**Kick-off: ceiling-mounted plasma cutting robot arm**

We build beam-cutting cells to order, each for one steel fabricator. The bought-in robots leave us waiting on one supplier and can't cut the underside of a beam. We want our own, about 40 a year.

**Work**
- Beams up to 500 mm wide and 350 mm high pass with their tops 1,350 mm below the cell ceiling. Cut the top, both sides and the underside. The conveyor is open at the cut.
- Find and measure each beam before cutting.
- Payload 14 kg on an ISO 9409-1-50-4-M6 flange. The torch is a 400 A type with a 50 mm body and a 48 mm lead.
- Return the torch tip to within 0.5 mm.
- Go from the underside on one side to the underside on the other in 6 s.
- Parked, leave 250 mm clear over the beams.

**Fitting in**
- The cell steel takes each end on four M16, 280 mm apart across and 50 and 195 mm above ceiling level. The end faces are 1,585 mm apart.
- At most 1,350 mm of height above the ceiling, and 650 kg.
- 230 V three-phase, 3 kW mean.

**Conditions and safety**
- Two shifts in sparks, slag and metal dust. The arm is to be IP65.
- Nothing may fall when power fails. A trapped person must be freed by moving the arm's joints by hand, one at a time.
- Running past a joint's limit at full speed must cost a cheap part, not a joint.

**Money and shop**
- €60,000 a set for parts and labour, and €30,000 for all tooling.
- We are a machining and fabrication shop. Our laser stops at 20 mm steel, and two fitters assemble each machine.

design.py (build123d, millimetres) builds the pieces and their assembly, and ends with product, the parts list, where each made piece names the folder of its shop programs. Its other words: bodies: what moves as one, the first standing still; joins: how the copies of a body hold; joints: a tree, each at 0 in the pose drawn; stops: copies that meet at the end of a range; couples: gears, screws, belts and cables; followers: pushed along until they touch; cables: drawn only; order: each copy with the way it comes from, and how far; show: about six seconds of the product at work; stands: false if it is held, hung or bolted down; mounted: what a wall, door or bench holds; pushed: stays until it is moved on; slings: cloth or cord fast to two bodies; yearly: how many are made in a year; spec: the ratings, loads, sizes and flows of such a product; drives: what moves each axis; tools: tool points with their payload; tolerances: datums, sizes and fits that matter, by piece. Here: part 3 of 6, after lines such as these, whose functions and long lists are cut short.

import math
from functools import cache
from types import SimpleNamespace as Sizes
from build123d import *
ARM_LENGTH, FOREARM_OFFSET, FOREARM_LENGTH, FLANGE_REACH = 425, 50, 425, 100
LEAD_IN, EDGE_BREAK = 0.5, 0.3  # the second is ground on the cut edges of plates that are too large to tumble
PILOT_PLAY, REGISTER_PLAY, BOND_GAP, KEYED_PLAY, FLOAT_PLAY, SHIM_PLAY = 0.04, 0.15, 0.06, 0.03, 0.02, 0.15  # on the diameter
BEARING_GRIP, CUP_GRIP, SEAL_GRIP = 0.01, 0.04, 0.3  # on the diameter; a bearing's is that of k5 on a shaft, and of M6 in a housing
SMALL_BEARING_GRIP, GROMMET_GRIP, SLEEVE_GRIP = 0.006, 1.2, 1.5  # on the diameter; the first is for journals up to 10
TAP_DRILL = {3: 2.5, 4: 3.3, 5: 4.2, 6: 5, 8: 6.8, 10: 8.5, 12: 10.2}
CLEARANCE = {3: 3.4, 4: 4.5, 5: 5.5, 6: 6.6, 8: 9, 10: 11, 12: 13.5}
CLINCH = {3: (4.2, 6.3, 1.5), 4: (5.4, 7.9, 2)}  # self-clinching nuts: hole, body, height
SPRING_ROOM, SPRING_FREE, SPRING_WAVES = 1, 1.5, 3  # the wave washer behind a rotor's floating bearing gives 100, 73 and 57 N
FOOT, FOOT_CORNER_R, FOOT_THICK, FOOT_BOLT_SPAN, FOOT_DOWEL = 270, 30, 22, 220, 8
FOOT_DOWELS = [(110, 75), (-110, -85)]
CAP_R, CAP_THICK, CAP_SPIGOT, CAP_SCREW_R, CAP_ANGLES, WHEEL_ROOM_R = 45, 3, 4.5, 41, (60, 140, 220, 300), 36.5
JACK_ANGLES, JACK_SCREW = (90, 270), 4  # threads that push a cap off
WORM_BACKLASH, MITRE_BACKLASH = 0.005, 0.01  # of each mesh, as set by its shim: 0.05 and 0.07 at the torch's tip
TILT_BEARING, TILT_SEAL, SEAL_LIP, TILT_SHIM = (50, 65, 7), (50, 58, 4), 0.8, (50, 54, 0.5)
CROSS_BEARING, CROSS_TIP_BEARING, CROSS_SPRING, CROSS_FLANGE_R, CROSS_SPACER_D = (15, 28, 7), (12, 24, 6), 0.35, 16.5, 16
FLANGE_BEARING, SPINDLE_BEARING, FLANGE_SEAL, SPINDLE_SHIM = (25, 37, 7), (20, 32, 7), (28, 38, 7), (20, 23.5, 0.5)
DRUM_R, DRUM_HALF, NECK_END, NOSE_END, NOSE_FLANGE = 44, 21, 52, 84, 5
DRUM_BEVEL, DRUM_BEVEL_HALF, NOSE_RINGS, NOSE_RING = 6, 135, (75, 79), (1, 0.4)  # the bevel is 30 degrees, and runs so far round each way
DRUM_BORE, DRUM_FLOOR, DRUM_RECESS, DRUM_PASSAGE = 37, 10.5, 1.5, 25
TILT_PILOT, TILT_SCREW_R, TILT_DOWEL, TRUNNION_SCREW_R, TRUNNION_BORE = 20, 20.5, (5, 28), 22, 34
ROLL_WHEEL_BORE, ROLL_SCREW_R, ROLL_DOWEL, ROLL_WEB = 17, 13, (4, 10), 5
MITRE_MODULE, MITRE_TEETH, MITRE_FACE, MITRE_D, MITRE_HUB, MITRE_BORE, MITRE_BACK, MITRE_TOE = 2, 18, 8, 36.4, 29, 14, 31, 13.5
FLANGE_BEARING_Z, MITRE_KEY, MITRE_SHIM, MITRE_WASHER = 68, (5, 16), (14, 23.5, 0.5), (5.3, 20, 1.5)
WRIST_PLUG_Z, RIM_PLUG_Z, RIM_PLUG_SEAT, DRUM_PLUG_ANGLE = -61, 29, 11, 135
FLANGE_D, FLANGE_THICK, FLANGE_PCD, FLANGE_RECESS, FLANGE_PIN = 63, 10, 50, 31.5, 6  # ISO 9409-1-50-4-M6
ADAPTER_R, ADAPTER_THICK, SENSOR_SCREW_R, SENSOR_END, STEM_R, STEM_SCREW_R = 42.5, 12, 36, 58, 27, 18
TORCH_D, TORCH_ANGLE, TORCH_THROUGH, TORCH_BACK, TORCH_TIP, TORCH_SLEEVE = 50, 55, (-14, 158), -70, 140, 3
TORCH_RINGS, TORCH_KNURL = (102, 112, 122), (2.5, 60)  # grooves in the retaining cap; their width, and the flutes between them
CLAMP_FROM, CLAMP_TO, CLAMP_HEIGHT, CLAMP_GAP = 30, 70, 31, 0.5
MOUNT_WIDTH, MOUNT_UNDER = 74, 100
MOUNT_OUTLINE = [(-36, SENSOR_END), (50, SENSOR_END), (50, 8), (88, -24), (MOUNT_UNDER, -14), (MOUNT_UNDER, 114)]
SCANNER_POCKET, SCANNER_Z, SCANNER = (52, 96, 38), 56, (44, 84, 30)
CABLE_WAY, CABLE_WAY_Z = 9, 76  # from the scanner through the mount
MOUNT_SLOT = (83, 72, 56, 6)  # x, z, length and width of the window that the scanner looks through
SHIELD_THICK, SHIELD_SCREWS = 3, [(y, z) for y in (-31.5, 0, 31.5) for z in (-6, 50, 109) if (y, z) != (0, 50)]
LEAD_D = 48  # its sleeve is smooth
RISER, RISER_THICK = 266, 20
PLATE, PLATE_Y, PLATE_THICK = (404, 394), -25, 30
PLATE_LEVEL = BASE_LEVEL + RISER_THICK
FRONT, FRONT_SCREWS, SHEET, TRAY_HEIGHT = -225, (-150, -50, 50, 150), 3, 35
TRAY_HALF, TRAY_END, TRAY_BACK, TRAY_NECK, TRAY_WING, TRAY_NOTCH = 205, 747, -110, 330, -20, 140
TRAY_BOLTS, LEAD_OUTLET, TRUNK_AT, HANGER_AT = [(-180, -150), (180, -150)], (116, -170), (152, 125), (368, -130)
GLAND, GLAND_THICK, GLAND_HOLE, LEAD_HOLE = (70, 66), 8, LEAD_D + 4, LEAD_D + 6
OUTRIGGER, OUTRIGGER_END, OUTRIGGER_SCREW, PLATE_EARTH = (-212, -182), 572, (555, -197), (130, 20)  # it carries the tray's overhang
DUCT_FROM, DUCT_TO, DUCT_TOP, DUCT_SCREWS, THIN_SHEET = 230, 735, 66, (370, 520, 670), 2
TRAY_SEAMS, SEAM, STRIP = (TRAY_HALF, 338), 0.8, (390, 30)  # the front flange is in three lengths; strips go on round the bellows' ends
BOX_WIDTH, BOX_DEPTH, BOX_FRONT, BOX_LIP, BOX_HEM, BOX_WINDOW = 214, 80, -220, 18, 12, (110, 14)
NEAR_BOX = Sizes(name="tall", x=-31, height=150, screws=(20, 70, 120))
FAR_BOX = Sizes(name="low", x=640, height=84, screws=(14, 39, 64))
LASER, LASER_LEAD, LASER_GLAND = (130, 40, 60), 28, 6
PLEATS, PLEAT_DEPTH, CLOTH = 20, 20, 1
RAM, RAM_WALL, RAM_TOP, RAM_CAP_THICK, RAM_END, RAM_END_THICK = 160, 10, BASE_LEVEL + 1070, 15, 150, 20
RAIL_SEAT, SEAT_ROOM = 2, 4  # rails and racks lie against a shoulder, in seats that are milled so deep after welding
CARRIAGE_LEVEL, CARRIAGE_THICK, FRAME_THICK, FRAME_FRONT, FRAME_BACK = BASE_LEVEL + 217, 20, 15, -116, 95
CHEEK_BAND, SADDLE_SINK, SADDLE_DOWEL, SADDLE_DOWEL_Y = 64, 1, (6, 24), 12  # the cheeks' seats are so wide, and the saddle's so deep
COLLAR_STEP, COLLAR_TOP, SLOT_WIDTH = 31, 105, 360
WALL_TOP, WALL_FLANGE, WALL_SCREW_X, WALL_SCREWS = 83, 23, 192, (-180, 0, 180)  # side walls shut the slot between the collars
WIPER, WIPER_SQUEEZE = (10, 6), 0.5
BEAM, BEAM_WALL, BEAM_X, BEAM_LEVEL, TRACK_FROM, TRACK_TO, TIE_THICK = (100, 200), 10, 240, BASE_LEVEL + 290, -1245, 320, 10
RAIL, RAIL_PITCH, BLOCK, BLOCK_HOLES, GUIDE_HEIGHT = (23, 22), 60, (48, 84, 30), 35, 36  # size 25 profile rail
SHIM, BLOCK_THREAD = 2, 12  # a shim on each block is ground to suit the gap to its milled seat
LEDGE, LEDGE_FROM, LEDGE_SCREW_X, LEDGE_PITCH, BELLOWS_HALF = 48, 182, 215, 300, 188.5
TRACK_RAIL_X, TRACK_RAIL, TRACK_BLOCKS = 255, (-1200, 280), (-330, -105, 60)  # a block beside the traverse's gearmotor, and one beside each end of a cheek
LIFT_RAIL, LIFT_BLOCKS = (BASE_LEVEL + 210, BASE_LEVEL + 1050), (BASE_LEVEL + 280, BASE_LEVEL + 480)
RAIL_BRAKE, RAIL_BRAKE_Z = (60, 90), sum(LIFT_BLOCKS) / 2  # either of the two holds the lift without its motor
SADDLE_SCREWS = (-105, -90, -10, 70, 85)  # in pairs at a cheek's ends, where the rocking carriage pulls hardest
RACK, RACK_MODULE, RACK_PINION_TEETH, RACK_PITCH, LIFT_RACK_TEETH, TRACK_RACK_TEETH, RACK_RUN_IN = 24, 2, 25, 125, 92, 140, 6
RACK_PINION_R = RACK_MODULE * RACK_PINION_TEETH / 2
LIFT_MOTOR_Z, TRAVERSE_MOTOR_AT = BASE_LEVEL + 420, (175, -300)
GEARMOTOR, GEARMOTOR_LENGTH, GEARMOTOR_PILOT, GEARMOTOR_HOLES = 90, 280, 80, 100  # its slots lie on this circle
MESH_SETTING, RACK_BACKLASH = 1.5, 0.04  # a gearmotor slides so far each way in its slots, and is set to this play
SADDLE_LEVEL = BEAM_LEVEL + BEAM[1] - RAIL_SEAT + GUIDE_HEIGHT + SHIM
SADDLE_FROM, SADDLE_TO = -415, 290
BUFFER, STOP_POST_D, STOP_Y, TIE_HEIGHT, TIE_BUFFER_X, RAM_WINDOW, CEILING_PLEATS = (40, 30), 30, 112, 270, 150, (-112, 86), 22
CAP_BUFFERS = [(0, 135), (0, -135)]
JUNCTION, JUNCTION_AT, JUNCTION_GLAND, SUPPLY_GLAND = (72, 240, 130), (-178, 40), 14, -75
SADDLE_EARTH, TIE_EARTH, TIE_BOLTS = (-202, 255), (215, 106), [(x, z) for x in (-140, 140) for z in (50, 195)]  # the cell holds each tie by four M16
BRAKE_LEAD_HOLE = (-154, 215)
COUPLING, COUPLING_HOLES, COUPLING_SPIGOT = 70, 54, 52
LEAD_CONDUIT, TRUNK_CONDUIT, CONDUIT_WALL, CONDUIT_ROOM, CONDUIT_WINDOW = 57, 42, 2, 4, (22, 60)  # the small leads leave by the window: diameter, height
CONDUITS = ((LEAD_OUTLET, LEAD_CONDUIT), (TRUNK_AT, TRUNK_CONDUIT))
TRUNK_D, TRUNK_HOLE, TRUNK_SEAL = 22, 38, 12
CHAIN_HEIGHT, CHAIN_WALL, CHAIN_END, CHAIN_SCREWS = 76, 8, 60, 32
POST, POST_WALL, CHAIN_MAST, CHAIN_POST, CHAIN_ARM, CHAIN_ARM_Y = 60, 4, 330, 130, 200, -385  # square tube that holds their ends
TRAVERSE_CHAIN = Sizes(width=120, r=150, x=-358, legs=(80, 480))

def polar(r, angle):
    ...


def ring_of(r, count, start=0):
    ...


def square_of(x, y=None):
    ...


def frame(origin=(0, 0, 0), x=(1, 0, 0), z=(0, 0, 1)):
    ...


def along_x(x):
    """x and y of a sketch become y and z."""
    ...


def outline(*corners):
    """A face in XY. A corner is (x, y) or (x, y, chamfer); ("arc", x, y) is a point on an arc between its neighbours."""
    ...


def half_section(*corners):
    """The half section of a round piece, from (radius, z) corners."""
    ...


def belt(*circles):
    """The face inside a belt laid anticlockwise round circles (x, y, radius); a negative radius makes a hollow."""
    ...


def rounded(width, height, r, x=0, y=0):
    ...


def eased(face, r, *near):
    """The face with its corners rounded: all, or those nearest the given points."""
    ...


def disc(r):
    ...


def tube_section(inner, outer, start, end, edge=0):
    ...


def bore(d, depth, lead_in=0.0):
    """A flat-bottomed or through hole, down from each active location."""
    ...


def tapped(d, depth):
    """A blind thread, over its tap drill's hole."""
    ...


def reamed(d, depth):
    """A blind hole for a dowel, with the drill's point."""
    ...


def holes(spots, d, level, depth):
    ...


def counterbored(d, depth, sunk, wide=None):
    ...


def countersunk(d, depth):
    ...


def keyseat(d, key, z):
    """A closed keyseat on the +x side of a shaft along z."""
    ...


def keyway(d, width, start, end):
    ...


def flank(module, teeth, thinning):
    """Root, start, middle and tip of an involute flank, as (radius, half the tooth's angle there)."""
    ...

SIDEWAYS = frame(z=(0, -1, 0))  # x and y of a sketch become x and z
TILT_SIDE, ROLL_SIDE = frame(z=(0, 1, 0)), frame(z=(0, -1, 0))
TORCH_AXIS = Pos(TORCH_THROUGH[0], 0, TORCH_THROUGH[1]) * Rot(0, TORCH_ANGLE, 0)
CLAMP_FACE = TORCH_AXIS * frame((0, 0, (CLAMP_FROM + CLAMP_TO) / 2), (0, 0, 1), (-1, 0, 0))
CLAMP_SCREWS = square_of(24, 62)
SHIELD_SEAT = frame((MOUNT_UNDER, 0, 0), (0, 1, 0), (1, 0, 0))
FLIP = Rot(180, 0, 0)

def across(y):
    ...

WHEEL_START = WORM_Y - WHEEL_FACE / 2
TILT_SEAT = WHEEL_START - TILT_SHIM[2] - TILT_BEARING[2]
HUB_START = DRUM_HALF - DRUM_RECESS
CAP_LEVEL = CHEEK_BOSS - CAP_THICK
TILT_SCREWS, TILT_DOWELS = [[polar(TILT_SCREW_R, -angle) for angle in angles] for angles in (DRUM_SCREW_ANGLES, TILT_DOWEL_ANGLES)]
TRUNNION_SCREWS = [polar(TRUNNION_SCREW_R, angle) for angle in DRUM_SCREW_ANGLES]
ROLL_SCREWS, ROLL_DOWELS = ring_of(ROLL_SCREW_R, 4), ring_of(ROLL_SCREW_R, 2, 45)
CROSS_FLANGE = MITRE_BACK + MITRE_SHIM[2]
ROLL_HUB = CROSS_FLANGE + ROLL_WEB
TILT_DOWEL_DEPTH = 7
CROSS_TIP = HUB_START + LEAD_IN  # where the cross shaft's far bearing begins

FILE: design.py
def tilt_hub_section(stock=0):
    journal, pilot, seat_r = (TILT_BEARING[0] + BEARING_GRIP) / 2 + stock, (TILT_PILOT - FLOAT_PLAY) / 2, (CROSS_TIP_BEARING[1] + FLOAT_PLAY) / 2
    floor = CROSS_TIP + CROSS_TIP_BEARING[2] + SPRING_ROOM
    return half_section((0, floor), (seat_r, floor), (seat_r, HUB_START, LEAD_IN), (journal, HUB_START, LEAD_IN), (journal, WHEEL_START, LEAD_IN), (pilot, WHEEL_START),
                        (pilot, WHEEL_START + 4, LEAD_IN), (0, WHEEL_START + 4))


def make_tilt_hub():
    """Journal and seal land of axis 5, between its wheel and the drum."""
    with BuildPart() as hub:
        revolve(tilt_hub_section(), Axis.Z)
        holes(TILT_SCREWS, CLEARANCE[5], WHEEL_START, WHEEL_START - HUB_START)
        holes(TILT_DOWELS, TILT_DOWEL[0], WHEEL_START, WHEEL_START - HUB_START)
    return hub.part


TRUNNION_END = WHEEL_START + 1


def trunnion_section(stock=0):
    journal, collar, shoulder = (TILT_BEARING[0] + BEARING_GRIP) / 2 + stock, TILT_SHIM[1] / 2, TILT_SEAT + TILT_BEARING[2]
    return half_section((TRUNNION_BORE / 2, HUB_START, LEAD_IN), (journal, HUB_START, LEAD_IN), (journal, shoulder), (collar, shoulder), (collar, TRUNNION_END), (TRUNNION_BORE / 2, TRUNNION_END))


def make_trunnion():
    with BuildPart() as trunnion:
        revolve(trunnion_section(), Axis.Z)
        with Locations((0, 0, TRUNNION_END)), Locations(*TRUNNION_SCREWS):
            countersunk(3, TRUNNION_END - HUB_START)
    return trunnion.part


CROSS_OUTER = CAP_LEVEL - 1 - CROSS_BEARING[2]
MITRE_KEY_Z, MITRE_SEAT_R = MITRE_BACK - MITRE_KEY[1] / 2, (MITRE_BORE - KEYED_PLAY) / 2


def cross_shaft_section(stock=0):
    """It runs right through the drum, from the roll cap to the tilt hub."""
    journal, tip, pilot = (CROSS_BEARING[0] + BEARING_GRIP) / 2 + stock, (CROSS_TIP_BEARING[0] + BEARING_GRIP) / 2 + stock, (ROLL_WHEEL_BORE - FLOAT_PLAY) / 2
    end, stub = -CROSS_TIP - CROSS_TIP_BEARING[2], MITRE_TOE + 0.5
    return half_section((0, end), (tip, end, LEAD_IN), (tip, stub), (MITRE_SEAT_R, stub, 0.3), (MITRE_SEAT_R, CROSS_FLANGE), (CROSS_FLANGE_R, CROSS_FLANGE), (CROSS_FLANGE_R, ROLL_HUB),
                        (pilot, ROLL_HUB), (pilot, CROSS_OUTER, 0.3), (journal, CROSS_OUTER), (journal, CAP_LEVEL - 1, LEAD_IN), (0, CAP_LEVEL - 1))


def make_cross_shaft():
    with BuildPart() as shaft:
        revolve(cross_shaft_section(), Axis.Z)
        keyseat(MITRE_BORE, MITRE_KEY, MITRE_KEY_Z)
        holes(ROLL_SCREWS, 4, ROLL_HUB, ROLL_WEB)
        holes(ROLL_DOWELS, ROLL_DOWEL[0], ROLL_HUB, ROLL_WEB)
    return shaft.part


def cross_spacer_section():
    return tube_section(CROSS_TIP_BEARING[0] / 2 + 0.1, CROSS_SPACER_D / 2, -CROSS_TIP, MITRE_TOE, 0.3)


def make_cross_spacer():
    with BuildPart() as spacer:
        revolve(cross_spacer_section(), Axis.Z)
    return spacer.part


def make_mitre_gear():
    """Its cone's apex is the origin, and a tooth lies on +x. The tips are turned off at the heel, to pass the drum's bores."""
    pitch_r, lean_in, rim, hub = MITRE_MODULE * MITRE_TEETH / 2, math.sqrt(0.5), MITRE_D / 2, MITRE_HUB / 2
    cone, virtual = pitch_r / lean_in, MITRE_TEETH / lean_in
    toe = 1 - MITRE_FACE / cone
    tip = (pitch_r + MITRE_MODULE * lean_in, pitch_r - MITRE_MODULE * lean_in)
    root, start, middle, top = [(r, 180 / virtual - half) for r, half in flank(MITRE_MODULE, virtual, MITRE_BACKLASH / 2)]
    side = lambda point, way: polar(point[0], way * point[1])
    beyond = (top[0] + 0.5, top[1] + 0.5)
    gap = outline(side(root, -1), side(start, -1), ("arc", *side(middle, -1)), side(top, -1), side(beyond, -1), side(beyond, 1), side(top, 1), ("arc", *side(middle, 1)), side(start, 1), side(root, 1))
    on_back_cone = frame((0, 0, 2 * pitch_r), (1, 0, -1), (1, 0, 1)) * gap.outer_wire()
    cutter = Solid.make_loft([scale(on_back_cone, by, about=(0, 0, 0)).wire() for by in (toe - 0.02, 1.05)], ruled=True)
    with BuildPart() as gear:
        revolve(half_section((MITRE_BORE / 2, MITRE_TOE), (toe * sum(tip) - MITRE_TOE, MITRE_TOE), (toe * tip[0], toe * tip[1]), (rim, rim * tip[1] / tip[0]), (rim, 2 * pitch_r - rim),
                             (hub, 2 * pitch_r - hub), (hub, MITRE_BACK), (MITRE_BORE / 2, MITRE_BACK, 0.3)), Axis.Z)
        with PolarLocations(0, MITRE_TEETH, 180 / MITRE_TEETH):
            add(cutter, mode=Mode.SUBTRACT)
        keyway(MITRE_BORE, MITRE_KEY[0], MITRE_TOE - 1, MITRE_BACK)
    return gear.part


def cheek_cap_section(bearing):
    spigot, groove, seat_r, boss = WHEEL_ROOM_R - PILOT_PLAY / 2, WHEEL_ROOM_R - 1.2, (CROSS_BEARING[1] + FLOAT_PLAY) / 2, CROSS_OUTER - CAP_LEVEL
    inside = [(seat_r + 4, -CAP_SPIGOT), (seat_r + 4, boss), (seat_r, boss, LEAD_IN), (seat_r, -1), (seat_r - 1.5, -1), (seat_r - 1.5, 0), (0, 0)] if bearing else [(0, -CAP_SPIGOT)]
    return half_section((0, CAP_THICK), (CAP_R, CAP_THICK, 0.3), (CAP_R, 0), (spigot, 0), (spigot, -1.2), (groove, -1.2), (groove, -3.2), (spigot, -3.2), (spigot, -CAP_SPIGOT, 0.3), *inside)


def make_cheek_cap(bearing):
    with BuildPart() as cap:
        revolve(cheek_cap_section(bearing), Axis.Z)
        with Locations(*[(*polar(CAP_SCREW_R, angle), CAP_THICK) for angle in CAP_ANGLES]):
            countersunk(3, CAP_THICK)
        holes([polar(CAP_SCREW_R, angle) for angle in JACK_ANGLES], JACK_SCREW, CAP_THICK, CAP_THICK)
    return cap.part


def drum_outline():
    """Seen along axis 5, with the square neck under the nose."""
    hollow = math.sqrt((DRUM_R + 9) ** 2 - (DRUM_HALF + 9) ** 2) + 0.3
    drum = belt((0, 0, DRUM_R), (DRUM_HALF + 9, hollow, -9), (DRUM_HALF - 1, NECK_END - 1, 1), (1 - DRUM_HALF, NECK_END - 1, 1), (-DRUM_HALF - 9, hollow, -9))
    return (drum + outline((-DRUM_HALF, NECK_END - 2), (DRUM_HALF, NECK_END - 2), (DRUM_HALF, NECK_END), (-DRUM_HALF, NECK_END))).face()


DRUM_PLUG = Rot(0, DRUM_PLUG_ANGLE, 0) * Pos(0, 0, DRUM_R)
NOSE_SCREWS = ring_of(FLANGE_PCD / 2, 4, 45)  # a driver reaches them through the flange's threads
HUB_SEAT = TILT_BEARING[0] + KEYED_PLAY


BEVEL_R, BEVEL_TIP = DRUM_R + 0.5 * math.tan(math.radians(30)), DRUM_BEVEL + 0.5  # the path and depth of the cutter's point


def drum_bevel():
    """What a 60 degree cutter takes off the rim under z = 0, about +x."""
    wide = (BEVEL_TIP + 1) * math.tan(math.radians(30))
    arc = Solid.revolve(Rot(0, 0, -DRUM_BEVEL_HALF) * half_section((BEVEL_R, -BEVEL_TIP), (BEVEL_R + wide, 1), (BEVEL_R - wide, 1)), 2 * DRUM_BEVEL_HALF, Axis.Z)
    run_out = Pos(BEVEL_R, 0) * Solid.revolve(half_section((0, -BEVEL_TIP), (wide, 1), (0, 1)), 180, Axis.Z)
    return [arc, Rot(0, 0, DRUM_BEVEL_HALF) * run_out, Rot(0, 0, -DRUM_BEVEL_HALF) * run_out.mirror(Plane.XZ)]


def make_tilting_body():
    with BuildPart() as body:
        extrude(SIDEWAYS * drum_outline(), DRUM_HALF, both=True)
        with Locations(*[frame((0, side * DRUM_HALF, 0), DOWN, (0, side, 0)) for side in (1, -1)]):
            add(drum_bevel(), mode=Mode.SUBTRACT)
        with Locations((0, 0, NECK_END)):
            bore(DRUM_BORE, NECK_END - DRUM_FLOOR, LEAD_IN)
            with Locations(*NOSE_SCREWS):
                tapped(3, 8.5)
        with Locations(*[side * Pos(0, 0, DRUM_HALF) for side in (TILT_SIDE, ROLL_SIDE)]):
            bore(HUB_SEAT, DRUM_RECESS, 0.3)
        with Locations(ROLL_SIDE * Pos(0, 0, HUB_START)):
            bore(DRUM_BORE, HUB_START - DRUM_FLOOR)
            bore(DRUM_PASSAGE, 2 * HUB_START)
            with Locations(*TRUNNION_SCREWS):
                tapped(3, 5.5)
        with Locations(TILT_SIDE * Pos(0, 0, HUB_START)):
            with Locations(*TILT_SCREWS):
                tapped(5, 8)
            with Locations(*TILT_DOWELS):
                reamed(TILT_DOWEL[0], TILT_DOWEL_DEPTH)
        with Locations(DRUM_PLUG):
            bore(12, 4)
            bore(6, 14)
            bore(TAP_DRILL[6], DRUM_R - 6)
    return body.part


SPINDLE_BEARING_Z = MITRE_BACK + MITRE_SHIM[2]

def spindle_housing_section():
    """As turned, with its flange still round."""
    spigot, rim, rib, top = (DRUM_BORE - FLOAT_PLAY) / 2, math.sqrt(2) * DRUM_HALF, SPINDLE_BEARING[1] / 2 - 1, NECK_END + NOSE_FLANGE
    rear, front, seal_r = (SPINDLE_BEARING[1] - BEARING_GRIP) / 2, (FLANGE_BEARING[1] - BEARING_GRIP) / 2, FLANGE_SEAL[1] / 2
    shoulder, seal_floor, nose = SPINDLE_BEARING_Z + SPINDLE_BEARING[2], NOSE_END - FLANGE_SEAL[2], DRUM_HALF - 0.2
    rings = [(nose - r, z + along) for z in NOSE_RINGS for r, along in ((0, 0), (NOSE_RING[1], 0), NOSE_RING[::-1], (0, NOSE_RING[0]))]
    return half_section((rear, SPINDLE_BEARING_Z, LEAD_IN), (spigot, SPINDLE_BEARING_Z, LEAD_IN), (spigot, NECK_END), (rim, NECK_END), (rim, top), (nose, top), *rings, (nose, NOSE_END, 0.3),
                        (seal_r, NOSE_END, LEAD_IN), (seal_r, seal_floor), (front, seal_floor), (front, FLANGE_BEARING_Z), (rib, FLANGE_BEARING_Z), (rib, shoulder), (rear, shoulder))


def nose_flange_outline():
    return rounded(2 * DRUM_HALF, 2 * DRUM_HALF, 2)


def make_spindle_housing():
    """The nose: axis 6 is built and preloaded in it, and then goes into the drum as one."""
    with BuildPart() as housing:
        revolve(spindle_housing_section(), Axis.Z)
        extrude(Pos(0, 0, NECK_END) * (disc(2 * DRUM_HALF) - nose_flange_outline()), NOSE_FLANGE, mode=Mode.SUBTRACT)
        holes(NOSE_SCREWS, CLEARANCE[3], NECK_END + NOSE_FLANGE, NOSE_FLANGE)
    return housing.part


SPINDLE_STEP = SPINDLE_BEARING_Z + SPINDLE_BEARING[2] + SPINDLE_SHIM[2]


def tool_flange_section(stock=0):
    rear, journal = [(bearing[0] + BEARING_GRIP) / 2 + stock for bearing in (SPINDLE_BEARING, FLANGE_BEARING)]
    land, shoulder, back, stub = FLANGE_SEAL[0] / 2 + stock, FLANGE_BEARING_Z + FLANGE_BEARING[2], FLANGE_REACH - FLANGE_THICK, MITRE_TOE + 0.5
    return half_section((0, stub), (MITRE_SEAT_R, stub, 0.3), (MITRE_SEAT_R, SPINDLE_BEARING_Z + 0.5), (rear, SPINDLE_BEARING_Z + 0.5, LEAD_IN), (rear, SPINDLE_STEP), (journal, SPINDLE_STEP, LEAD_IN),
                        (journal, shoulder), (land, shoulder, 0.3), (land, NOSE_END + 1), (20, NOSE_END + 1, LEAD_IN), (20, back),
                        (FLANGE_D / 2, back, LEAD_IN), (FLANGE_D / 2, FLANGE_REACH, LEAD_IN), (FLANGE_RECESS / 2, FLANGE_REACH, LEAD_IN), (FLANGE_RECESS / 2, FLANGE_REACH - 6), (0, FLANGE_REACH - 6))


def make_tool_flange():
    """ISO 9409-1-50-4-M6, in one with its shaft."""
    with BuildPart() as flange:
        revolve(tool_flange_section(), Axis.Z)
        keyseat(MITRE_BORE, MITRE_KEY, MITRE_KEY_Z)
        with Locations(Pos(0, 0, MITRE_TOE + 0.5) * FLIP):
            tapped(5, 12)
        with Locations((0, 0, FLANGE_REACH)):
            with PolarLocations(FLANGE_PCD / 2, 4, 45):
                bore(6, FLANGE_THICK)
            with Locations((FLANGE_PCD / 2, 0)):
                bore(FLANGE_PIN, FLANGE_THICK)
    return flange.part


# Tool

SENSOR_PILOT, STEM_PILOT, MOUNT_SCREW_SEAT = 30, 20, 90
STEM_DOWEL, STEM_DOWEL_AT, GLASS = (5, 12), (STEM_SCREW_R, 0), (14, 66, 2)
SIDE_COVER, SIDE_SCREWS, MOUNT_SIDE = 3, [(84, -6), (58, 20), (43, 171)], across(-MOUNT_WIDTH / 2)


def tool_adapter_section():
    spigot = (FLANGE_RECESS - PILOT_PLAY) / 2  # ISO 9409-1-50-4-M6
    return half_section((0, -4), (spigot, -4, LEAD_IN), (spigot, 0), (ADAPTER_R, 0, 1), (ADAPTER_R, ADAPTER_THICK, LEAD_IN), (SENSOR_PILOT / 2, ADAPTER_THICK, LEAD_IN),
                        (SENSOR_PILOT / 2, ADAPTER_THICK - 3), (0, ADAPTER_THICK - 3))


def make_tool_adapter():
    with BuildPart() as adapter:
        revolve(tool_adapter_section(), Axis.Z)
        with Locations((0, 0, ADAPTER_THICK)):
            with PolarLocations(FLANGE_PCD / 2, 4, 45):
                counterbored(6, ADAPTER_THICK, 6.2)
            with Locations((FLANGE_PCD / 2, 0)):
                bore(FLANGE_PIN, ADAPTER_THICK)
            with PolarLocations(SENSOR_SCREW_R, 4):
                bore(5, ADAPTER_THICK)
    return adapter.part


def make_shock_sensor():
    body, pilot, stem = SENSOR_END - 6, (SENSOR_PILOT - PILOT_PLAY) / 2, (STEM_PILOT - PILOT_PLAY) / 2
    with BuildPart() as sensor:
        revolve(half_section((0, ADAPTER_THICK - 2.5), (pilot, ADAPTER_THICK - 2.5, LEAD_IN), (pilot, ADAPTER_THICK), (ADAPTER_R, ADAPTER_THICK, LEAD_IN), (ADAPTER_R, body, 1),
                             (STEM_R, body), (STEM_R, SENSOR_END), (stem, SENSOR_END), (stem, SENSOR_END + 2.5, LEAD_IN), (0, SENSOR_END + 2.5)), Axis.Z)
        with Locations((0, 0, body)), PolarLocations(SENSOR_SCREW_R, 4):
            counterbored(5, body - ADAPTER_THICK, 10)
        with Locations((0, 0, SENSOR_END)), PolarLocations(STEM_SCREW_R, 4, 45):
            bore(5, 10)
        holes([STEM_DOWEL_AT], STEM_DOWEL[0], SENSOR_END, STEM_DOWEL[1] / 2)
        with Locations(Rot(0, 0, 135) * frame((ADAPTER_R, 0, 32), (0, 0, 1), (1, 0, 0))):
            bore(8, 4)
    return sensor.part


def beside_torch(away, along):
    spot = (TORCH_AXIS * Pos(away, 0, along)).position
    return spot.X, spot.Z


def torch_mount_outline():
    """Seen along y, as x and z."""
    relief = TORCH_D / 2 + 7
    front = [beside_torch(*spot) for spot in ((46, CLAMP_TO), (CLAMP_GAP, CLAMP_TO), (CLAMP_GAP, CLAMP_FROM), (relief, CLAMP_FROM))]
    top = MOUNT_OUTLINE[0][0]
    heel = (top, front[-1][1] - (front[-1][0] - top) / math.tan(math.radians(TORCH_ANGLE)))
    return eased(outline(*MOUNT_OUTLINE, *front, heel), 6.5, MOUNT_OUTLINE[1], front[-1])  # inside corners keep the cutter's radius


def scanner_screw_spots():
    return [(side * (SCANNER[0] / 2 - 5), SCANNER_Z + side * (SCANNER[1] / 2 - 12)) for side in (-1, 1)]


CABLE_MOUTH = frame((MOUNT_OUTLINE[0][0], 0, CABLE_WAY_Z), (0, 1, 0), (-1, 0, 0))
CABLE_WAY_LENGTH = MOUNT_UNDER - SCANNER_POCKET[2] - MOUNT_OUTLINE[0][0]


def mount_slot_outline():
    x, z, length, width = MOUNT_SLOT
    return belt(*[(x, z + side * (length - width) / 2, width / 2) for side in (-1, 1)])


def glass_outline(play=0):
    return rounded(GLASS[0] + play, GLASS[1] + play, 3.3, *MOUNT_SLOT[:2])


def make_torch_mount():
    width, length, depth = SCANNER_POCKET
    with BuildPart() as mount:
        extrude(SIDEWAYS * torch_mount_outline(), MOUNT_WIDTH / 2, both=True)
        with Locations(TORCH_AXIS * Pos(0, 0, CLAMP_TO)):
            bore(TORCH_D, CLAMP_TO - CLAMP_FROM)
        with Locations(CLAMP_FACE * Pos(0, 0, -CLAMP_GAP)), Locations(*CLAMP_SCREWS):
            tapped(5, 11)
        with Locations((0, 0, 200)), PolarLocations(STEM_SCREW_R, 4, 45):
            counterbored(5, 200 - SENSOR_END, 200 - MOUNT_SCREW_SEAT, wide=11)
        with Locations(Pos(0, 0, SENSOR_END) * FLIP):
            bore(STEM_PILOT, 3, LEAD_IN)
            with Locations(STEM_DOWEL_AT):
                reamed(STEM_DOWEL[0], STEM_DOWEL[1] / 2)
        extrude(SHIELD_SEAT * rounded(width, length, 6.5, y=SCANNER_Z), -depth, mode=Mode.SUBTRACT)
        with Locations(SHIELD_SEAT):
            with Locations(*SHIELD_SCREWS):
                tapped(3, 8.5)
            with Locations(*[(*spot, -depth) for spot in scanner_screw_spots()]):
                tapped(4, 6.5)
        extrude(MOUNT_SIDE * mount_slot_outline(), (width - MOUNT_WIDTH) / 2, mode=Mode.SUBTRACT)
        extrude(MOUNT_SIDE * glass_outline(0.3), -GLASS[2], mode=Mode.SUBTRACT)
        with Locations(MOUNT_SIDE), Locations(*SIDE_SCREWS):
            tapped(3, 6.5)
        with Locations(CABLE_MOUTH):
            bore(CABLE_WAY, CABLE_WAY_LENGTH)
    return mount.part


def torch_clamp_outline():
    """Seen along the torch, as its width and its height above the torch's axis."""
    half, r = MOUNT_WIDTH / 2, TORCH_D / 2
    lip = math.sqrt(r ** 2 - CLAMP_GAP ** 2)
    side = [(lip, CLAMP_GAP), (half, CLAMP_GAP), (half, CLAMP_HEIGHT - 10), (half - 13, CLAMP_HEIGHT - 10), (half - 23, CLAMP_HEIGHT)]
    other = [(-x, y) for x, y in side]
    return eased(outline(*side, *other[::-1], ("arc", 0, r)), 5.5, side[3], other[3])


def make_torch_clamp():
    with BuildPart() as clamp:
        extrude(along_x(0) * torch_clamp_outline(), (CLAMP_TO - CLAMP_FROM) / 2, both=True)
        with Locations((0, 0, CLAMP_HEIGHT - 10)), Locations(*CLAMP_SCREWS):
            bore(CLEARANCE[5], CLAMP_HEIGHT)
    return clamp.part


def make_torch():
    r, (groove, flutes) = TORCH_D / 2, TORCH_KNURL
    rings = [corner for z in TORCH_RINGS for corner in ((r - 2, z), (r - 3, z), (r - 3, z + groove), (r - 2, z + groove))]
    with BuildPart() as torch:
        revolve(half_section((0, TORCH_BACK), (r, TORCH_BACK, 1), (r, 84, 1), (r - 2, 84), *rings, (r - 2, 127), (9, TORCH_TIP), (2, TORCH_TIP), (2, TORCH_TIP - 4), (0, TORCH_TIP - 4)), Axis.Z)
        with Locations((0, 0, TORCH_RINGS[0] + groove / 2)), PolarLocations(r - 2, flutes):
            Box(0.7, 0.7, TORCH_RINGS[-1] - TORCH_RINGS[0], (0, 0, 45), (Align.CENTER, Align.CENTER, Align.MIN), Mode.SUBTRACT)
    return torch.part


def make_torch_sleeve():
    with BuildPart() as sleeve:
        revolve(tube_section((TORCH_D - SLEEVE_GRIP) / 2, TORCH_D / 2 + TORCH_SLEEVE, TORCH_BACK, CLAMP_FROM - 2, 1), Axis.Z)
    return sleeve.part


def make_scanner():
    x, z, length, width = MOUNT_SLOT
    with BuildPart() as scanner:
        extrude(rounded(*SCANNER[:2], 4, y=SCANNER_Z), SCANNER[2])
        extrude(frame((-SCANNER[0] / 2, z, x - MOUNT_UNDER + SCANNER_POCKET[2]), (0, 1, 0), (1, 0, 0)) * rounded(length - 14, width + 2, 2), 1, mode=Mode.SUBTRACT)
        with Locations((0, 0, SCANNER[2])), Locations(*scanner_screw_spots()):
            bore(CLEARANCE[4], SCANNER[2])
    return scanner.part


def make_scanner_glass():
    with BuildPart() as glass:
        extrude(glass_outline(), -GLASS[2])
    return glass.part


def make_side_cover():
    """It holds the scanner's glass, which is wiped through its slot and changed behind it."""
    front = [beside_torch(*spot) for spot in ((46, CLAMP_TO), (13, CLAMP_TO), (13, 47))]
    with BuildPart() as cover:
        extrude(outline(*MOUNT_OUTLINE[1:], *front) - mount_slot_outline(), SIDE_COVER)
        holes(SIDE_SCREWS, CLEARANCE[3], SIDE_COVER, SIDE_COVER)
    return cover.part


def shield_outline():
    start, end = MOUNT_OUTLINE[-2][1], MOUNT_OUTLINE[-1][1]
    return rounded(MOUNT_WIDTH, end - start, 2, y=(start + end) / 2)


def make_shield():
    with BuildPart() as shield:
        extrude(shield_outline(), SHIELD_THICK)
        with Locations((0, 0, SHIELD_THICK)), Locations(*SHIELD_SCREWS):
            countersunk(3, SHIELD_THICK)
    return shield.part


# Mounting plate, tray and boxes

def folded(points, thick, radius):
    """The section of a bent sheet whose outside runs anticlockwise through the points, with square bends."""
    line = [Vector(point) for point in points]
    normals = [Vector(a.Y - b.Y, b.X - a.X).normalized() for a, b in zip(line, line[1:])]
    shifts = [normals[0], *[a + b for a, b in zip(normals, normals[1:])], normals[-1]]
    inner = [tuple(point + shift * thick)[:2] for point, shift in zip(line, shifts)]
    return eased(eased(outline(*points, *inner[::-1]), radius + thick, *points[1:-1]), radius, *inner[1:-1])


RISER_SCREWS = [(0, -100), (0, 100)]
GLAND_SCREWS = [(-26, 24), (26, -24)]
NEAR_CABLE, FAR_CABLE = [(box.x, BOX_FRONT + BOX_DEPTH - THIN_SHEET - LASER_LEAD) for box in (NEAR_BOX, FAR_BOX)]
DUCT_DROP, DUCT_CHANNEL, PLATE_CABLE_HOLE, GROMMET = (155, -125), 10, 25, 16
DUCT_OUTLET = frame((PLATE[0] / 2, DUCT_DROP[1], PLATE_THICK / 2), (0, 1, 0), (1, 0, 0))
PLATE_FRONT, PLATE_BACK = PLATE_Y - PLATE[1] / 2, PLATE_Y + PLATE[1] / 2
FRONT_SCREW_Z, COLLAR_SCREW_Z = 15, 11


def strip_seat(side):
    """On the left (-1) or right (1) edge of a plate that lies on z = 0."""
    return frame((side * PLATE[0] / 2, PLATE_Y, 0), (0, side, 0), (side, 0, 0))


def strip_screws(*sides):
    return [strip_seat(side) * Pos(x, COLLAR_SCREW_Z) for side in sides for x in FRONT_SCREWS]


def make_side_strip():
    with BuildPart() as strip:
        extrude(rounded(*STRIP, 2, y=STRIP[1] / 2), SHEET)
        holes([(x, COLLAR_SCREW_Z) for x in FRONT_SCREWS], CLEARANCE[6], SHEET, SHEET)
    return strip.part


def gland_screw_spots():
    return [(LEAD_OUTLET[0] + x, LEAD_OUTLET[1] + y) for x, y in GLAND_SCREWS]


def mounting_plate_outline():
    half, (front, back) = PLATE[0] / 2, OUTRIGGER
    return eased(outline((-half, PLATE_FRONT), (half, PLATE_FRONT), (half, front), (OUTRIGGER_END, front), (OUTRIGGER_END, back), (half, back), (half, PLATE_BACK), (-half, PLATE_BACK)), 4)


def make_mounting_plate():
    with BuildPart() as plate:
        extrude(mounting_plate_outline(), PLATE_THICK)
        extrude(along_x(0) * outline((PLATE_FRONT, 0), (PLATE_FRONT + SHEET, 0), (PLATE_FRONT, SHEET)), PLATE[0], both=True, mode=Mode.SUBTRACT)
        holes(square_of(FOOT_BOLT_SPAN) + TRAY_BOLTS, 12, PLATE_THICK, PLATE_THICK)
        holes([LEAD_OUTLET], LEAD_HOLE, PLATE_THICK, PLATE_THICK)
        holes([TRUNK_AT], TRUNK_HOLE, PLATE_THICK, PLATE_THICK)
        holes([NEAR_CABLE, DUCT_DROP], PLATE_CABLE_HOLE, PLATE_THICK, PLATE_THICK)
        with Locations(DUCT_OUTLET):
            bore(DUCT_CHANNEL, PLATE[0] / 2 - DUCT_DROP[0])
        with Locations(*[Pos(x, y) * FLIP for x, y in RISER_SCREWS]):
            tapped(8, 16)
        with Locations(*[Pos(x, y) * FLIP for x, y in gland_screw_spots()]):
            tapped(5, 11)
        with Locations(Pos(OUTRIGGER_SCREW) * FLIP, *[across(PLATE_FRONT) * Pos(x, FRONT_SCREW_Z) for x in FRONT_SCREWS], *strip_screws(-1)):
            tapped(6, 11)
        with Locations((*PLATE_EARTH, PLATE_THICK)):
            tapped(5, 8.5)
    return plate.part


def foot_dowel_spots():
    """Seen from the cell, in which the base hangs upside down."""
    return [(-x, y) for x, y in FOOT_DOWELS]


def make_riser():
    with BuildPart() as riser:
        extrude(rounded(RISER, RISER, FOOT_CORNER_R), RISER_THICK)
        holes(square_of(FOOT_BOLT_SPAN), CLEARANCE[12], RISER_THICK, RISER_THICK)
        holes(foot_dowel_spots(), FOOT_DOWEL, RISER_THICK, RISER_THICK)
        with Locations(*[Pos(x, y) * FLIP for x, y in RISER_SCREWS]):
            countersunk(8, RISER_THICK)
    return riser.part


TRAY_FLANGE_FROM, DUCT_SCREW_Z = TRAY_NECK + 15, 26


def tray_floor():
    """What stays flat, up to the bends."""
    front, back, notch = FRONT + 2 * SHEET, TRAY_BACK - 2 * SHEET, TRAY_NOTCH
    floor = outline((-TRAY_HALF, front), (TRAY_END, front), (TRAY_END, back), (TRAY_FLANGE_FROM, back), (TRAY_FLANGE_FROM, back - 5), (TRAY_NECK, back - 5), (TRAY_HALF, TRAY_WING),
                    (notch, TRAY_WING), (notch, 4 - notch), (-notch, 4 - notch), (-notch, TRAY_WING), (-TRAY_HALF, TRAY_WING))
    cuts = [(LEAD_OUTLET, LEAD_HOLE), (NEAR_CABLE, GROMMET), (FAR_CABLE, GROMMET), (HANGER_AT, CLEARANCE[6]), (OUTRIGGER_SCREW, CLEARANCE[6]),
            *[(spot, CLEARANCE[12]) for spot in TRAY_BOLTS], *[(spot, CLEARANCE[5]) for spot in gland_screw_spots()]]
    return floor - [Pos(spot) * disc(d / 2) for spot, d in cuts]


def make_tray():
    with BuildPart() as tray:
        extrude(tray_floor(), SHEET)
        extrude(along_x(-TRAY_HALF) * folded([(FRONT, TRAY_HEIGHT), (FRONT, 0), (FRONT + 3 * SHEET, 0)], SHEET, SHEET), TRAY_HALF + TRAY_END)
        extrude(along_x(TRAY_FLANGE_FROM) * folded([(TRAY_BACK - 3 * SHEET, 0), (TRAY_BACK, 0), (TRAY_BACK, TRAY_HEIGHT)], SHEET, SHEET), TRAY_END - TRAY_FLANGE_FROM)
        with Locations(*[(x, FRONT, 2 * SHEET + 1) for x in TRAY_SEAMS]):
            Box(SEAM, 4 * SHEET, TRAY_HEIGHT, align=(Align.CENTER, Align.CENTER, Align.MIN), mode=Mode.SUBTRACT)
        with Locations(*[across(FRONT) * Pos(x, SHEET + FRONT_SCREW_Z) for x in FRONT_SCREWS]):
            bore(CLEARANCE[6], SHEET)
        with Locations(*[across(FRONT) * Pos(x, DUCT_SCREW_Z) for x in DUCT_SCREWS]):
            bore(CLEARANCE[4], TRAY_BACK - FRONT)
    return tray.part


DUCT_FOOT, DUCT_BEND_R = 8, 6


def make_duct_cover():
    front, back = FRONT + SHEET, TRAY_BACK - SHEET
    with BuildPart() as cover:
        extrude(along_x(DUCT_FROM) * folded([(back, DUCT_FOOT), (back, DUCT_TOP), (front, DUCT_TOP), (front, DUCT_FOOT)], THIN_SHEET, DUCT_BEND_R), DUCT_TO - DUCT_FROM)
        with Locations(*[across(FRONT) * Pos(x, DUCT_SCREW_Z) for x in DUCT_SCREWS]):
            bore(CLINCH[4][0], TRAY_BACK - FRONT)
    return cover.part


def gland_outline():
    return rounded(*GLAND, 4) - disc(GLAND_HOLE / 2)


def make_gland_plate():
    with BuildPart() as gland:
        extrude(gland_outline(), GLAND_THICK)
        with Locations(*[Pos(x, y) * FLIP for x, y in GLAND_SCREWS]):
            countersunk(5, GLAND_THICK)
    return gland.part


BOX_SCREW_X, LASER_SCREW_X = BOX_WIDTH / 2 - 11, 50


def box_frame_height(box):
    return box.height - 2 * THIN_SHEET - 0.5


def laser_level(box):
    return 10 + LASER[2] / 2 - box.height


def box_screw_spots(box):
    return [(side * BOX_SCREW_X, -z) for side in (-1, 1) for z in box.screws]


def make_box_frame(box):
    """Back and sides. It hangs under z = 0, with the box's front at y = 0."""
    half = BOX_WIDTH / 2
    plan = [(half - BOX_LIP, THIN_SHEET), (half, THIN_SHEET), (half, BOX_DEPTH), (-half, BOX_DEPTH), (-half, THIN_SHEET), (BOX_LIP - half, THIN_SHEET)]
    with BuildPart() as part:
        extrude(folded(plan, THIN_SHEET, THIN_SHEET), -box_frame_height(box))
        with Locations(across(THIN_SHEET)), Locations(*box_screw_spots(box)):
            bore(CLINCH[3][0], THIN_SHEET)
        with Locations(*[across(BOX_DEPTH - THIN_SHEET) * Pos(side * LASER_SCREW_X, laser_level(box)) for side in (-1, 1)]):
            bore(CLEARANCE[4], THIN_SHEET)
    return part.part


def box_window():
    return rounded(*BOX_WINDOW, 3, y=BOX_DEPTH - THIN_SHEET - LASER[1] / 2 - 6)


def make_box_cover(box):
    """The front, which lies on z = 0 and hangs under y = 0."""
    with BuildPart() as cover:
        extrude(outline(*[(x, y - box_frame_height(box) / 2) for x, y in square_of(BOX_WIDTH, box_frame_height(box) - 1)]), THIN_SHEET)
        holes(box_screw_spots(box), CLEARANCE[3], THIN_SHEET, THIN_SHEET)
    return cover.part


def make_box_bottom():
    """With the laser's window, and a lip that laps over the front."""
    with BuildPart() as bottom:
        extrude(along_x(0) * folded([(-THIN_SHEET, BOX_HEM), (-THIN_SHEET, 0), (BOX_DEPTH, 0)], THIN_SHEET, THIN_SHEET), BOX_WIDTH / 2, both=True)
        extrude(box_window(), THIN_SHEET, mode=Mode.SUBTRACT)
    return bottom.part


def make_line_laser():
    """Its back lies on y = 0, and its fixed lead leaves through a gland on top."""
    with BuildPart() as laser:
        extrude(rounded(*LASER[:2], 3, y=-LASER[1] / 2), LASER[2] / 2, both=True)
        extrude(Pos(0, -LASER[1] / 2 - 6, -LASER[2] / 2) * rounded(100, 10, 2), 1, mode=Mode.SUBTRACT)
        with Locations(*[frame((side * LASER_SCREW_X, 0, 0), z=(0, 1, 0)) for side in (-1, 1)]):
            bore(4, 10)
        with Locations((0, -LASER_LEAD, LASER[2] / 2)):
            Cylinder(5, LASER_GLAND, align=(Align.CENTER, Align.CENTER, Align.MIN))
    return laser.part


HANGER_DROP, HANGER_RING, HANGER_RING_R = 246, 341, LEAD_D / 2 + 9


def make_lead_hanger():
    """A long tension spring on a stud, with its end cap, hook and ring."""
    with BuildPart() as hanger:
        revolve(half_section((0, 12), (3, 12), (3, 0), (10, 0), (10, -4), (5.5, -4), (5.5, -HANGER_DROP), (12, -HANGER_DROP, 2), (12, -HANGER_DROP - 32, 2), (2.5, -HANGER_DROP - 32),
                             (2.5, -HANGER_RING), (0, -HANGER_RING)), Axis.Z)
        with Locations((0, -HANGER_RING_R, -HANGER_RING)):
            add(Solid.revolve(tube_section(HANGER_RING_R - 3.5, HANGER_RING_R + 3.5, -3.5, 3.5, 2), 360, Axis.Z))
    return hanger.part


def make_clip(d, height):
    """A lined ring on a stud, which points to -z; the lead runs along x, at that height."""
    r = d / 2
    with BuildPart() as clip:
        revolve(half_section((0, -9), (4, -9), (4, 0), (8, 0), (8, height - r - 1.5), (0, height - r - 1.5)), Axis.Z)
        extrude(along_x(0) * Pos(0, height) * (disc(r + 3.5) - disc(r)), 7, both=True)
    return clip.part


LIFT_BELLOWS_HEIGHT = CARRIAGE_LEVEL - PLATE_LEVEL - PLATE_THICK


def make_lift_bellows():
    def skin(inset):
        rings = [(LIFT_BELLOWS_HEIGHT * k / (2 * PLEATS), inset + PLEAT_DEPTH * (1 - k % 2)) for k in range(2 * PLEATS + 1)]
        return Solid.make_loft([Wire.make_polygon([(x, y, z) for x, y in square_of(PLATE[0] + 2 * SHEET - 2 * cut, PLATE[1] + 2 * SHEET - 2 * cut)]) for z, cut in rings], ruled=True)
    with BuildPart() as bellows:
        add(skin(0))
        add(skin(CLOTH * PLEAT_DEPTH * 2 * PLEATS / LIFT_BELLOWS_HEIGHT), mode=Mode.SUBTRACT)
    return bellows.part


def make_ceiling_bellows(length):
    """From y = 0 along +y, with a flat end strip at both ends."""
    run = (length - 2 * CLOTH) / (2 * CEILING_PLEATS)
    rise = math.sqrt(34 ** 2 - run ** 2)
    thick = CLOTH * 34 / run
    lower = [(CLOTH + k * run, rise * (1 - k % 2)) for k in range(2 * CEILING_PLEATS + 1)]
    with BuildPart() as bellows:
        extrude(along_x(0) * outline(*lower, *[(y, z + thick) for y, z in lower[::-1]]), BELLOWS_HALF, both=True)
        with Locations((0, CLOTH / 2, 4), (0, length - CLOTH / 2, 4)):
            Box(SLOT_WIDTH, CLOTH, rise + thick - 4, align=(Align.CENTER, Align.CENTER, Align.MIN))
    return bellows.part


def make_collar_plate():
    wide, narrow = PLATE[0] / 2 + SHEET, SLOT_WIDTH / 2
    with BuildPart() as collar:
        extrude(eased(outline((-wide, 0), (wide, 0), (wide, COLLAR_STEP), (narrow, COLLAR_STEP), (narrow, COLLAR_TOP), (-narrow, COLLAR_TOP), (-narrow, COLLAR_STEP), (-wide, COLLAR_STEP)), 2), SHEET)
        holes([(x, COLLAR_SCREW_Z) for x in FRONT_SCREWS], CLEARANCE[6], SHEET, SHEET)
    return collar.part



RAM_SEAT = RAM / 2 - RAIL_SEAT
CHEEK_X = RAM_SEAT + GUIDE_HEIGHT + SHIM  # the seats of the lift's blocks
CHEEK_INNER = CHEEK_X - RAIL_SEAT
CHEEK_OUTER = CHEEK_INNER + FRAME_THICK
FRAME_LEVEL = CARRIAGE_LEVEL + CARRIAGE_THICK
FRAME_HEIGHT = SADDLE_LEVEL - FRAME_LEVEL
SADDLE_TOP = SADDLE_LEVEL - SADDLE_SINK + FRAME_THICK
RAM_LEVEL = PLATE_LEVEL + PLATE_THICK
BEAM_SEAT = BEAM_LEVEL + BEAM[1] - RAIL_SEAT
RAM_LENGTH = RAM_TOP - RAM_END_THICK - RAM_LEVEL
RACK_STEP = math.pi * RACK_MODULE
LIFT_RACK_START, TRACK_RACK_START = LIFT_MOTOR_Z - RACK_RUN_IN * RACK_STEP, TRAVERSE_MOTOR_AT[1] + (RACK_RUN_IN - TRACK_RACK_TEETH) * RACK_STEP
RACK_HOLE_X = RACK_PINION_R + 13  # from the pinion's axis
RAM_CAP_SCREWS = square_of(RAM / 2)
TROUGH_LEVEL = SADDLE_TOP + POST - 2 * TRAVERSE_CHAIN.r - SHEET
TROUGH_WALL_X = -BEAM_X - BEAM[0] / 2
LOWER_RUN = TROUGH_LEVEL + SHEET + CHAIN_HEIGHT / 2
CHAIN_START = CHAIN_ARM_Y + CHAIN_END / 2 + TRAVERSE_CHAIN.legs[0] - TRAVERSE_CHAIN.legs[1]
JUNCTION_SCREWS = [(0, side * (JUNCTION[1] / 2 + 8)) for side in (-1, 1)]


def rail_holes(rail):
    return list(range(rail[0] + 20, rail[1], RAIL_PITCH))


def rack_holes(teeth):
    return list(range(RACK_PITCH // 4, int(teeth * RACK_STEP), RACK_PITCH))


def ram_window(half):
    """The foot's lets the lift's blocks pass, and the saddle's only its rails."""
    return rounded(2 * half, RAM_WINDOW[1] - RAM_WINDOW[0], 5, y=sum(RAM_WINDOW) / 2)


def cut_conduit_ways(thick):
    for spot, d in CONDUITS:
        holes([spot], d + 2 * CONDUIT_ROOM, thick, thick)


def side_wall_screws():
    return [(side * WALL_SCREW_X, PLATE_Y + y) for side in (-1, 1) for y in WALL_SCREWS]


def make_carriage_foot():
    with BuildPart() as foot:
        extrude(rounded(*PLATE, 5, y=PLATE_Y) - ram_window(CHEEK_X + 0.5), CARRIAGE_THICK)
        cut_conduit_ways(CARRIAGE_THICK)
        with Locations(*[frame((x, y, COLLAR_SCREW_Z), z=(0, side, 0)) for x in FRONT_SCREWS for y, side in ((PLATE_FRONT, -1), (PLATE_BACK, 1))], *strip_screws(-1, 1)):
            tapped(6, 11)
        with Locations((0, 0, CARRIAGE_THICK)), Locations(*side_wall_screws()):
            tapped(5, 8.5)
    return foot.part


def make_side_wall():
    """On the right of the carriage's foot, which lies under z = 0; it reaches up past the ledge."""
    inner = SLOT_WIDTH / 2 - SHEET
    with BuildPart() as wall:
        extrude(SIDEWAYS * folded([(inner, WALL_TOP - CARRIAGE_THICK), (inner, 0), (inner + WALL_FLANGE, 0)], SHEET, SHEET), PLATE[1] / 2 - 0.5, both=True)
        holes([(WALL_SCREW_X, y) for y in WALL_SCREWS], CLEARANCE[5], SHEET, SHEET)
    return wall.part


def make_wiper():
    """Beside the side wall's face on x = 0, and under z = 0."""
    with BuildPart() as wiper:
        Box(WIPER[0], PLATE[1] - 1, WIPER[1], align=(Align.MIN, Align.CENTER, Align.MAX))
    return wiper.part


def lift_block_screws():
    """On a cheek, as y and the height above its foot."""
    return [(u, z - FRAME_LEVEL + v) for z in (*LIFT_BLOCKS, RAIL_BRAKE_Z) for u, v in square_of(BLOCK_HOLES)]


def cheek_top(y):
    return frame((y, FRAME_HEIGHT, FRAME_THICK / 2), z=(0, 1, 0))


def make_carriage_cheek(side):
    """The right (1) or left (-1) one. Its seat and its top edge are milled in one set-up after welding, which squares the lift to the traverse."""
    with BuildPart() as cheek:
        extrude(outline((FRAME_FRONT, 0), (FRAME_BACK, 0), (FRAME_BACK, FRAME_HEIGHT), (FRAME_FRONT, FRAME_HEIGHT)), FRAME_THICK)
        Box(CHEEK_BAND, FRAME_HEIGHT, RAIL_SEAT, align=(Align.CENTER, Align.MIN, Align.MIN), mode=Mode.SUBTRACT)
        holes(lift_block_screws(), CLEARANCE[6], FRAME_THICK, FRAME_THICK)
        with Locations(*[cheek_top(y) for y in SADDLE_SCREWS]):
            tapped(6, 18)
        with Locations(cheek_top(SADDLE_DOWEL_Y)):
            reamed(SADDLE_DOWEL[0], SADDLE_DOWEL[1] / 2)
        if side < 0:
            mirror(about=Plane.XY.offset(FRAME_THICK / 2), mode=Mode.REPLACE)
    return cheek.part


def cut_gearmotor_seat(x, y):
    holes([(x, y)], GEARMOTOR_PILOT + 2 * MESH_SETTING, FRAME_THICK, FRAME_THICK)
    holes([(x + u, y + v) for u, v in ring_of(GEARMOTOR_HOLES / 2, 4, 45)], 6, FRAME_THICK, FRAME_THICK)


def make_carriage_front():
    half, height = CHEEK_OUTER + 10, FRAME_HEIGHT - 4  # it stays clear of the saddle
    with BuildPart() as front:
        extrude(outline((-half, 0), (half, 0), (half, height), (-half, height)), FRAME_THICK)
        cut_gearmotor_seat(0, LIFT_MOTOR_Z - FRAME_LEVEL)
    return front.part


def track_block_screws():
    return [(side * TRACK_RAIL_X + u, y + v) for side in (-1, 1) for y in TRACK_BLOCKS for u, v in square_of(BLOCK_HOLES)]


def over_cheeks(*spots):
    return [(side * (CHEEK_INNER + FRAME_THICK / 2), y) for side in (-1, 1) for y in spots]


def saddle_seats():
    """Milled in its underside in one set-up after welding, for the six blocks and the two cheeks."""
    blocks = [rounded(BLOCK[0] + 8, BLOCK[0] + 20, 6.5, side * TRACK_RAIL_X, y) for side in (-1, 1) for y in TRACK_BLOCKS]
    return blocks + [rounded(FRAME_THICK + 8, FRAME_BACK - FRAME_FRONT + 12, 6.5, *spot) for spot in over_cheeks((FRAME_FRONT + FRAME_BACK) / 2)]

def make_saddle_plate(milled=True):
    with BuildPart() as saddle:
        extrude(rounded(2 * BEAM_X + BEAM[0], SADDLE_TO - SADDLE_FROM, 15, y=(SADDLE_FROM + SADDLE_TO) / 2) - ram_window(CHEEK_INNER - 1), FRAME_THICK)
        extrude(rounded(180, 160, 20, x=-20, y=TRAVERSE_MOTOR_AT[1] + 30), FRAME_THICK, mode=Mode.SUBTRACT)
        cut_conduit_ways(FRAME_THICK)
        holes([SADDLE_EARTH], 5, FRAME_THICK, FRAME_THICK)
        holes([BRAKE_LEAD_HOLE], 20, FRAME_THICK, FRAME_THICK)
        holes(track_block_screws() + over_cheeks(*SADDLE_SCREWS), CLEARANCE[6], FRAME_THICK, FRAME_THICK)
        holes([(JUNCTION_AT[0] + x, JUNCTION_AT[1] + y) for x, y in JUNCTION_SCREWS], 6, FRAME_THICK, FRAME_THICK)
        cut_gearmotor_seat(*TRAVERSE_MOTOR_AT)
        if milled:
            extrude(saddle_seats(), SADDLE_SINK, mode=Mode.SUBTRACT)
            holes(over_cheeks(SADDLE_DOWEL_Y), SADDLE_DOWEL[0], FRAME_THICK, FRAME_THICK)
    return saddle.part


def box_tube(width, height, wall):
    return rounded(width, height, 1.5 * wall) - rounded(width - 2 * wall, height - 2 * wall, 0.5 * wall)


def seat_outline(low, high, start, end):
    """A milled seat, from low to high across, under a rail or rack that runs from start to end."""
    return rounded(high - low, end - start + 20, 6.5, x=(low + high) / 2, y=(start + end) / 2)


def ram_seats():
    """(face, outline, holes) of the seats for both rails and the rack; a face's y runs up the ram."""
    rail = seat_outline(-RAIL[0] / 2 - SEAT_ROOM, RAIL[0] / 2, *LIFT_RAIL), [(0, z) for z in rail_holes(LIFT_RAIL)]
    rack = seat_outline(-RACK_PINION_R - SEAT_ROOM, RACK_PINION_R + RACK - RACK_MODULE, LIFT_RACK_START, LIFT_RACK_START + LIFT_RACK_TEETH * RACK_STEP)
    faces = [frame((side * RAM / 2, 0, -RAM_LEVEL), (0, side, 0), (side, 0, 0)) for side in (1, -1)]
    return [*[(face, *rail) for face in faces], (across(-RAM / 2) * Pos(0, -RAM_LEVEL), rack, [(RACK_HOLE_X, LIFT_RACK_START + z) for z in rack_holes(LIFT_RACK_TEETH)])]


def cut_seats(seats, wall):
    for face, seat, spots in seats:
        extrude(face * seat, -RAIL_SEAT, mode=Mode.SUBTRACT)
        with Locations(face), Locations(*spots):
            bore(6, wall)


def make_ram():
    with BuildPart() as ram:
        extrude(box_tube(RAM, RAM, RAM_WALL), RAM_LENGTH)
        cut_seats(ram_seats(), RAM_WALL)
    return ram.part


def make_ram_end():
    with BuildPart() as end:
        extrude(rounded(RAM_END, RAM_END, RAM_WALL), RAM_END_THICK)
        holes(RAM_CAP_SCREWS, 12, RAM_END_THICK, RAM_END_THICK)
        holes([(0, 0)], 30, RAM_END_THICK, RAM_END_THICK)
    return end.part


def make_ram_cap():
    with BuildPart() as cap:
        corner = RAM / 2 - 10
        extrude(belt((-corner, -corner, 18), (0, -195, 15), (*LEAD_OUTLET, 50), (*TRUNK_AT, 38), (*CAP_BUFFERS[0], 26), (-corner, corner, 18)), RAM_CAP_THICK)
        for spot, d in CONDUITS:
            holes([spot], d + 1, RAM_CAP_THICK, RAM_CAP_THICK)
        holes([(LEAD_OUTLET[0] + x, LEAD_OUTLET[1] + y) for x, y in square_of(COUPLING_HOLES)], 6, RAM_CAP_THICK, RAM_CAP_THICK)
        holes(RAM_CAP_SCREWS, CLEARANCE[12], RAM_CAP_THICK, RAM_CAP_THICK)
        holes(CAP_BUFFERS, 8, RAM_CAP_THICK, RAM_CAP_THICK)
    return cap.part


CONDUIT_LENGTH = RAM_TOP + RAM_CAP_THICK - 2 - RAM_LEVEL


def conduit_window():
    return across(-TRUNK_CONDUIT / 2) * Pos(0, CONDUIT_WINDOW[1])


def make_conduit(d):
    """It is welded on the mounting plate, and the ram's cap steadies its top."""
    with BuildPart() as conduit:
        extrude(disc(d / 2) - disc(d / 2 - CONDUIT_WALL), CONDUIT_LENGTH)
        if d == TRUNK_CONDUIT:
            with Locations(conduit_window()):
                bore(CONDUIT_WINDOW[0], d / 2)
    return conduit.part


def chain_post_holes(length):
    """Across the tube, near its end."""
    return [frame((POST / 2, y, length - CHAIN_END / 2 + z), UP, (1, 0, 0)) for y, z in square_of(CHAIN_SCREWS)]


def make_chain_post(length):
    with BuildPart() as post:
        extrude(box_tube(POST, POST, POST_WALL), length)
        with Locations(*chain_post_holes(length)):
            bore(CLEARANCE[6], POST)
    return post.part


END_LINK_FACES = {side: frame((side * CHAIN_HEIGHT / 2, CHAIN_END / 2, 0), (0, 0, 1), (side, 0, 0)) for side in (-1, 1)}


def make_end_link(chain):
    """The cables enter at y = 0, and the chain goes on toward +y."""
    with BuildPart() as link:
        extrude(across(CHAIN_END) * (rounded(CHAIN_HEIGHT, chain.width, 3) - rounded(CHAIN_HEIGHT - 2 * CHAIN_WALL, chain.width - 2 * CHAIN_WALL, 3)), CHAIN_END)
        with Locations(*END_LINK_FACES.values()), Locations(*square_of(CHAIN_SCREWS)):
            bore(6, CHAIN_WALL)
    return link.part
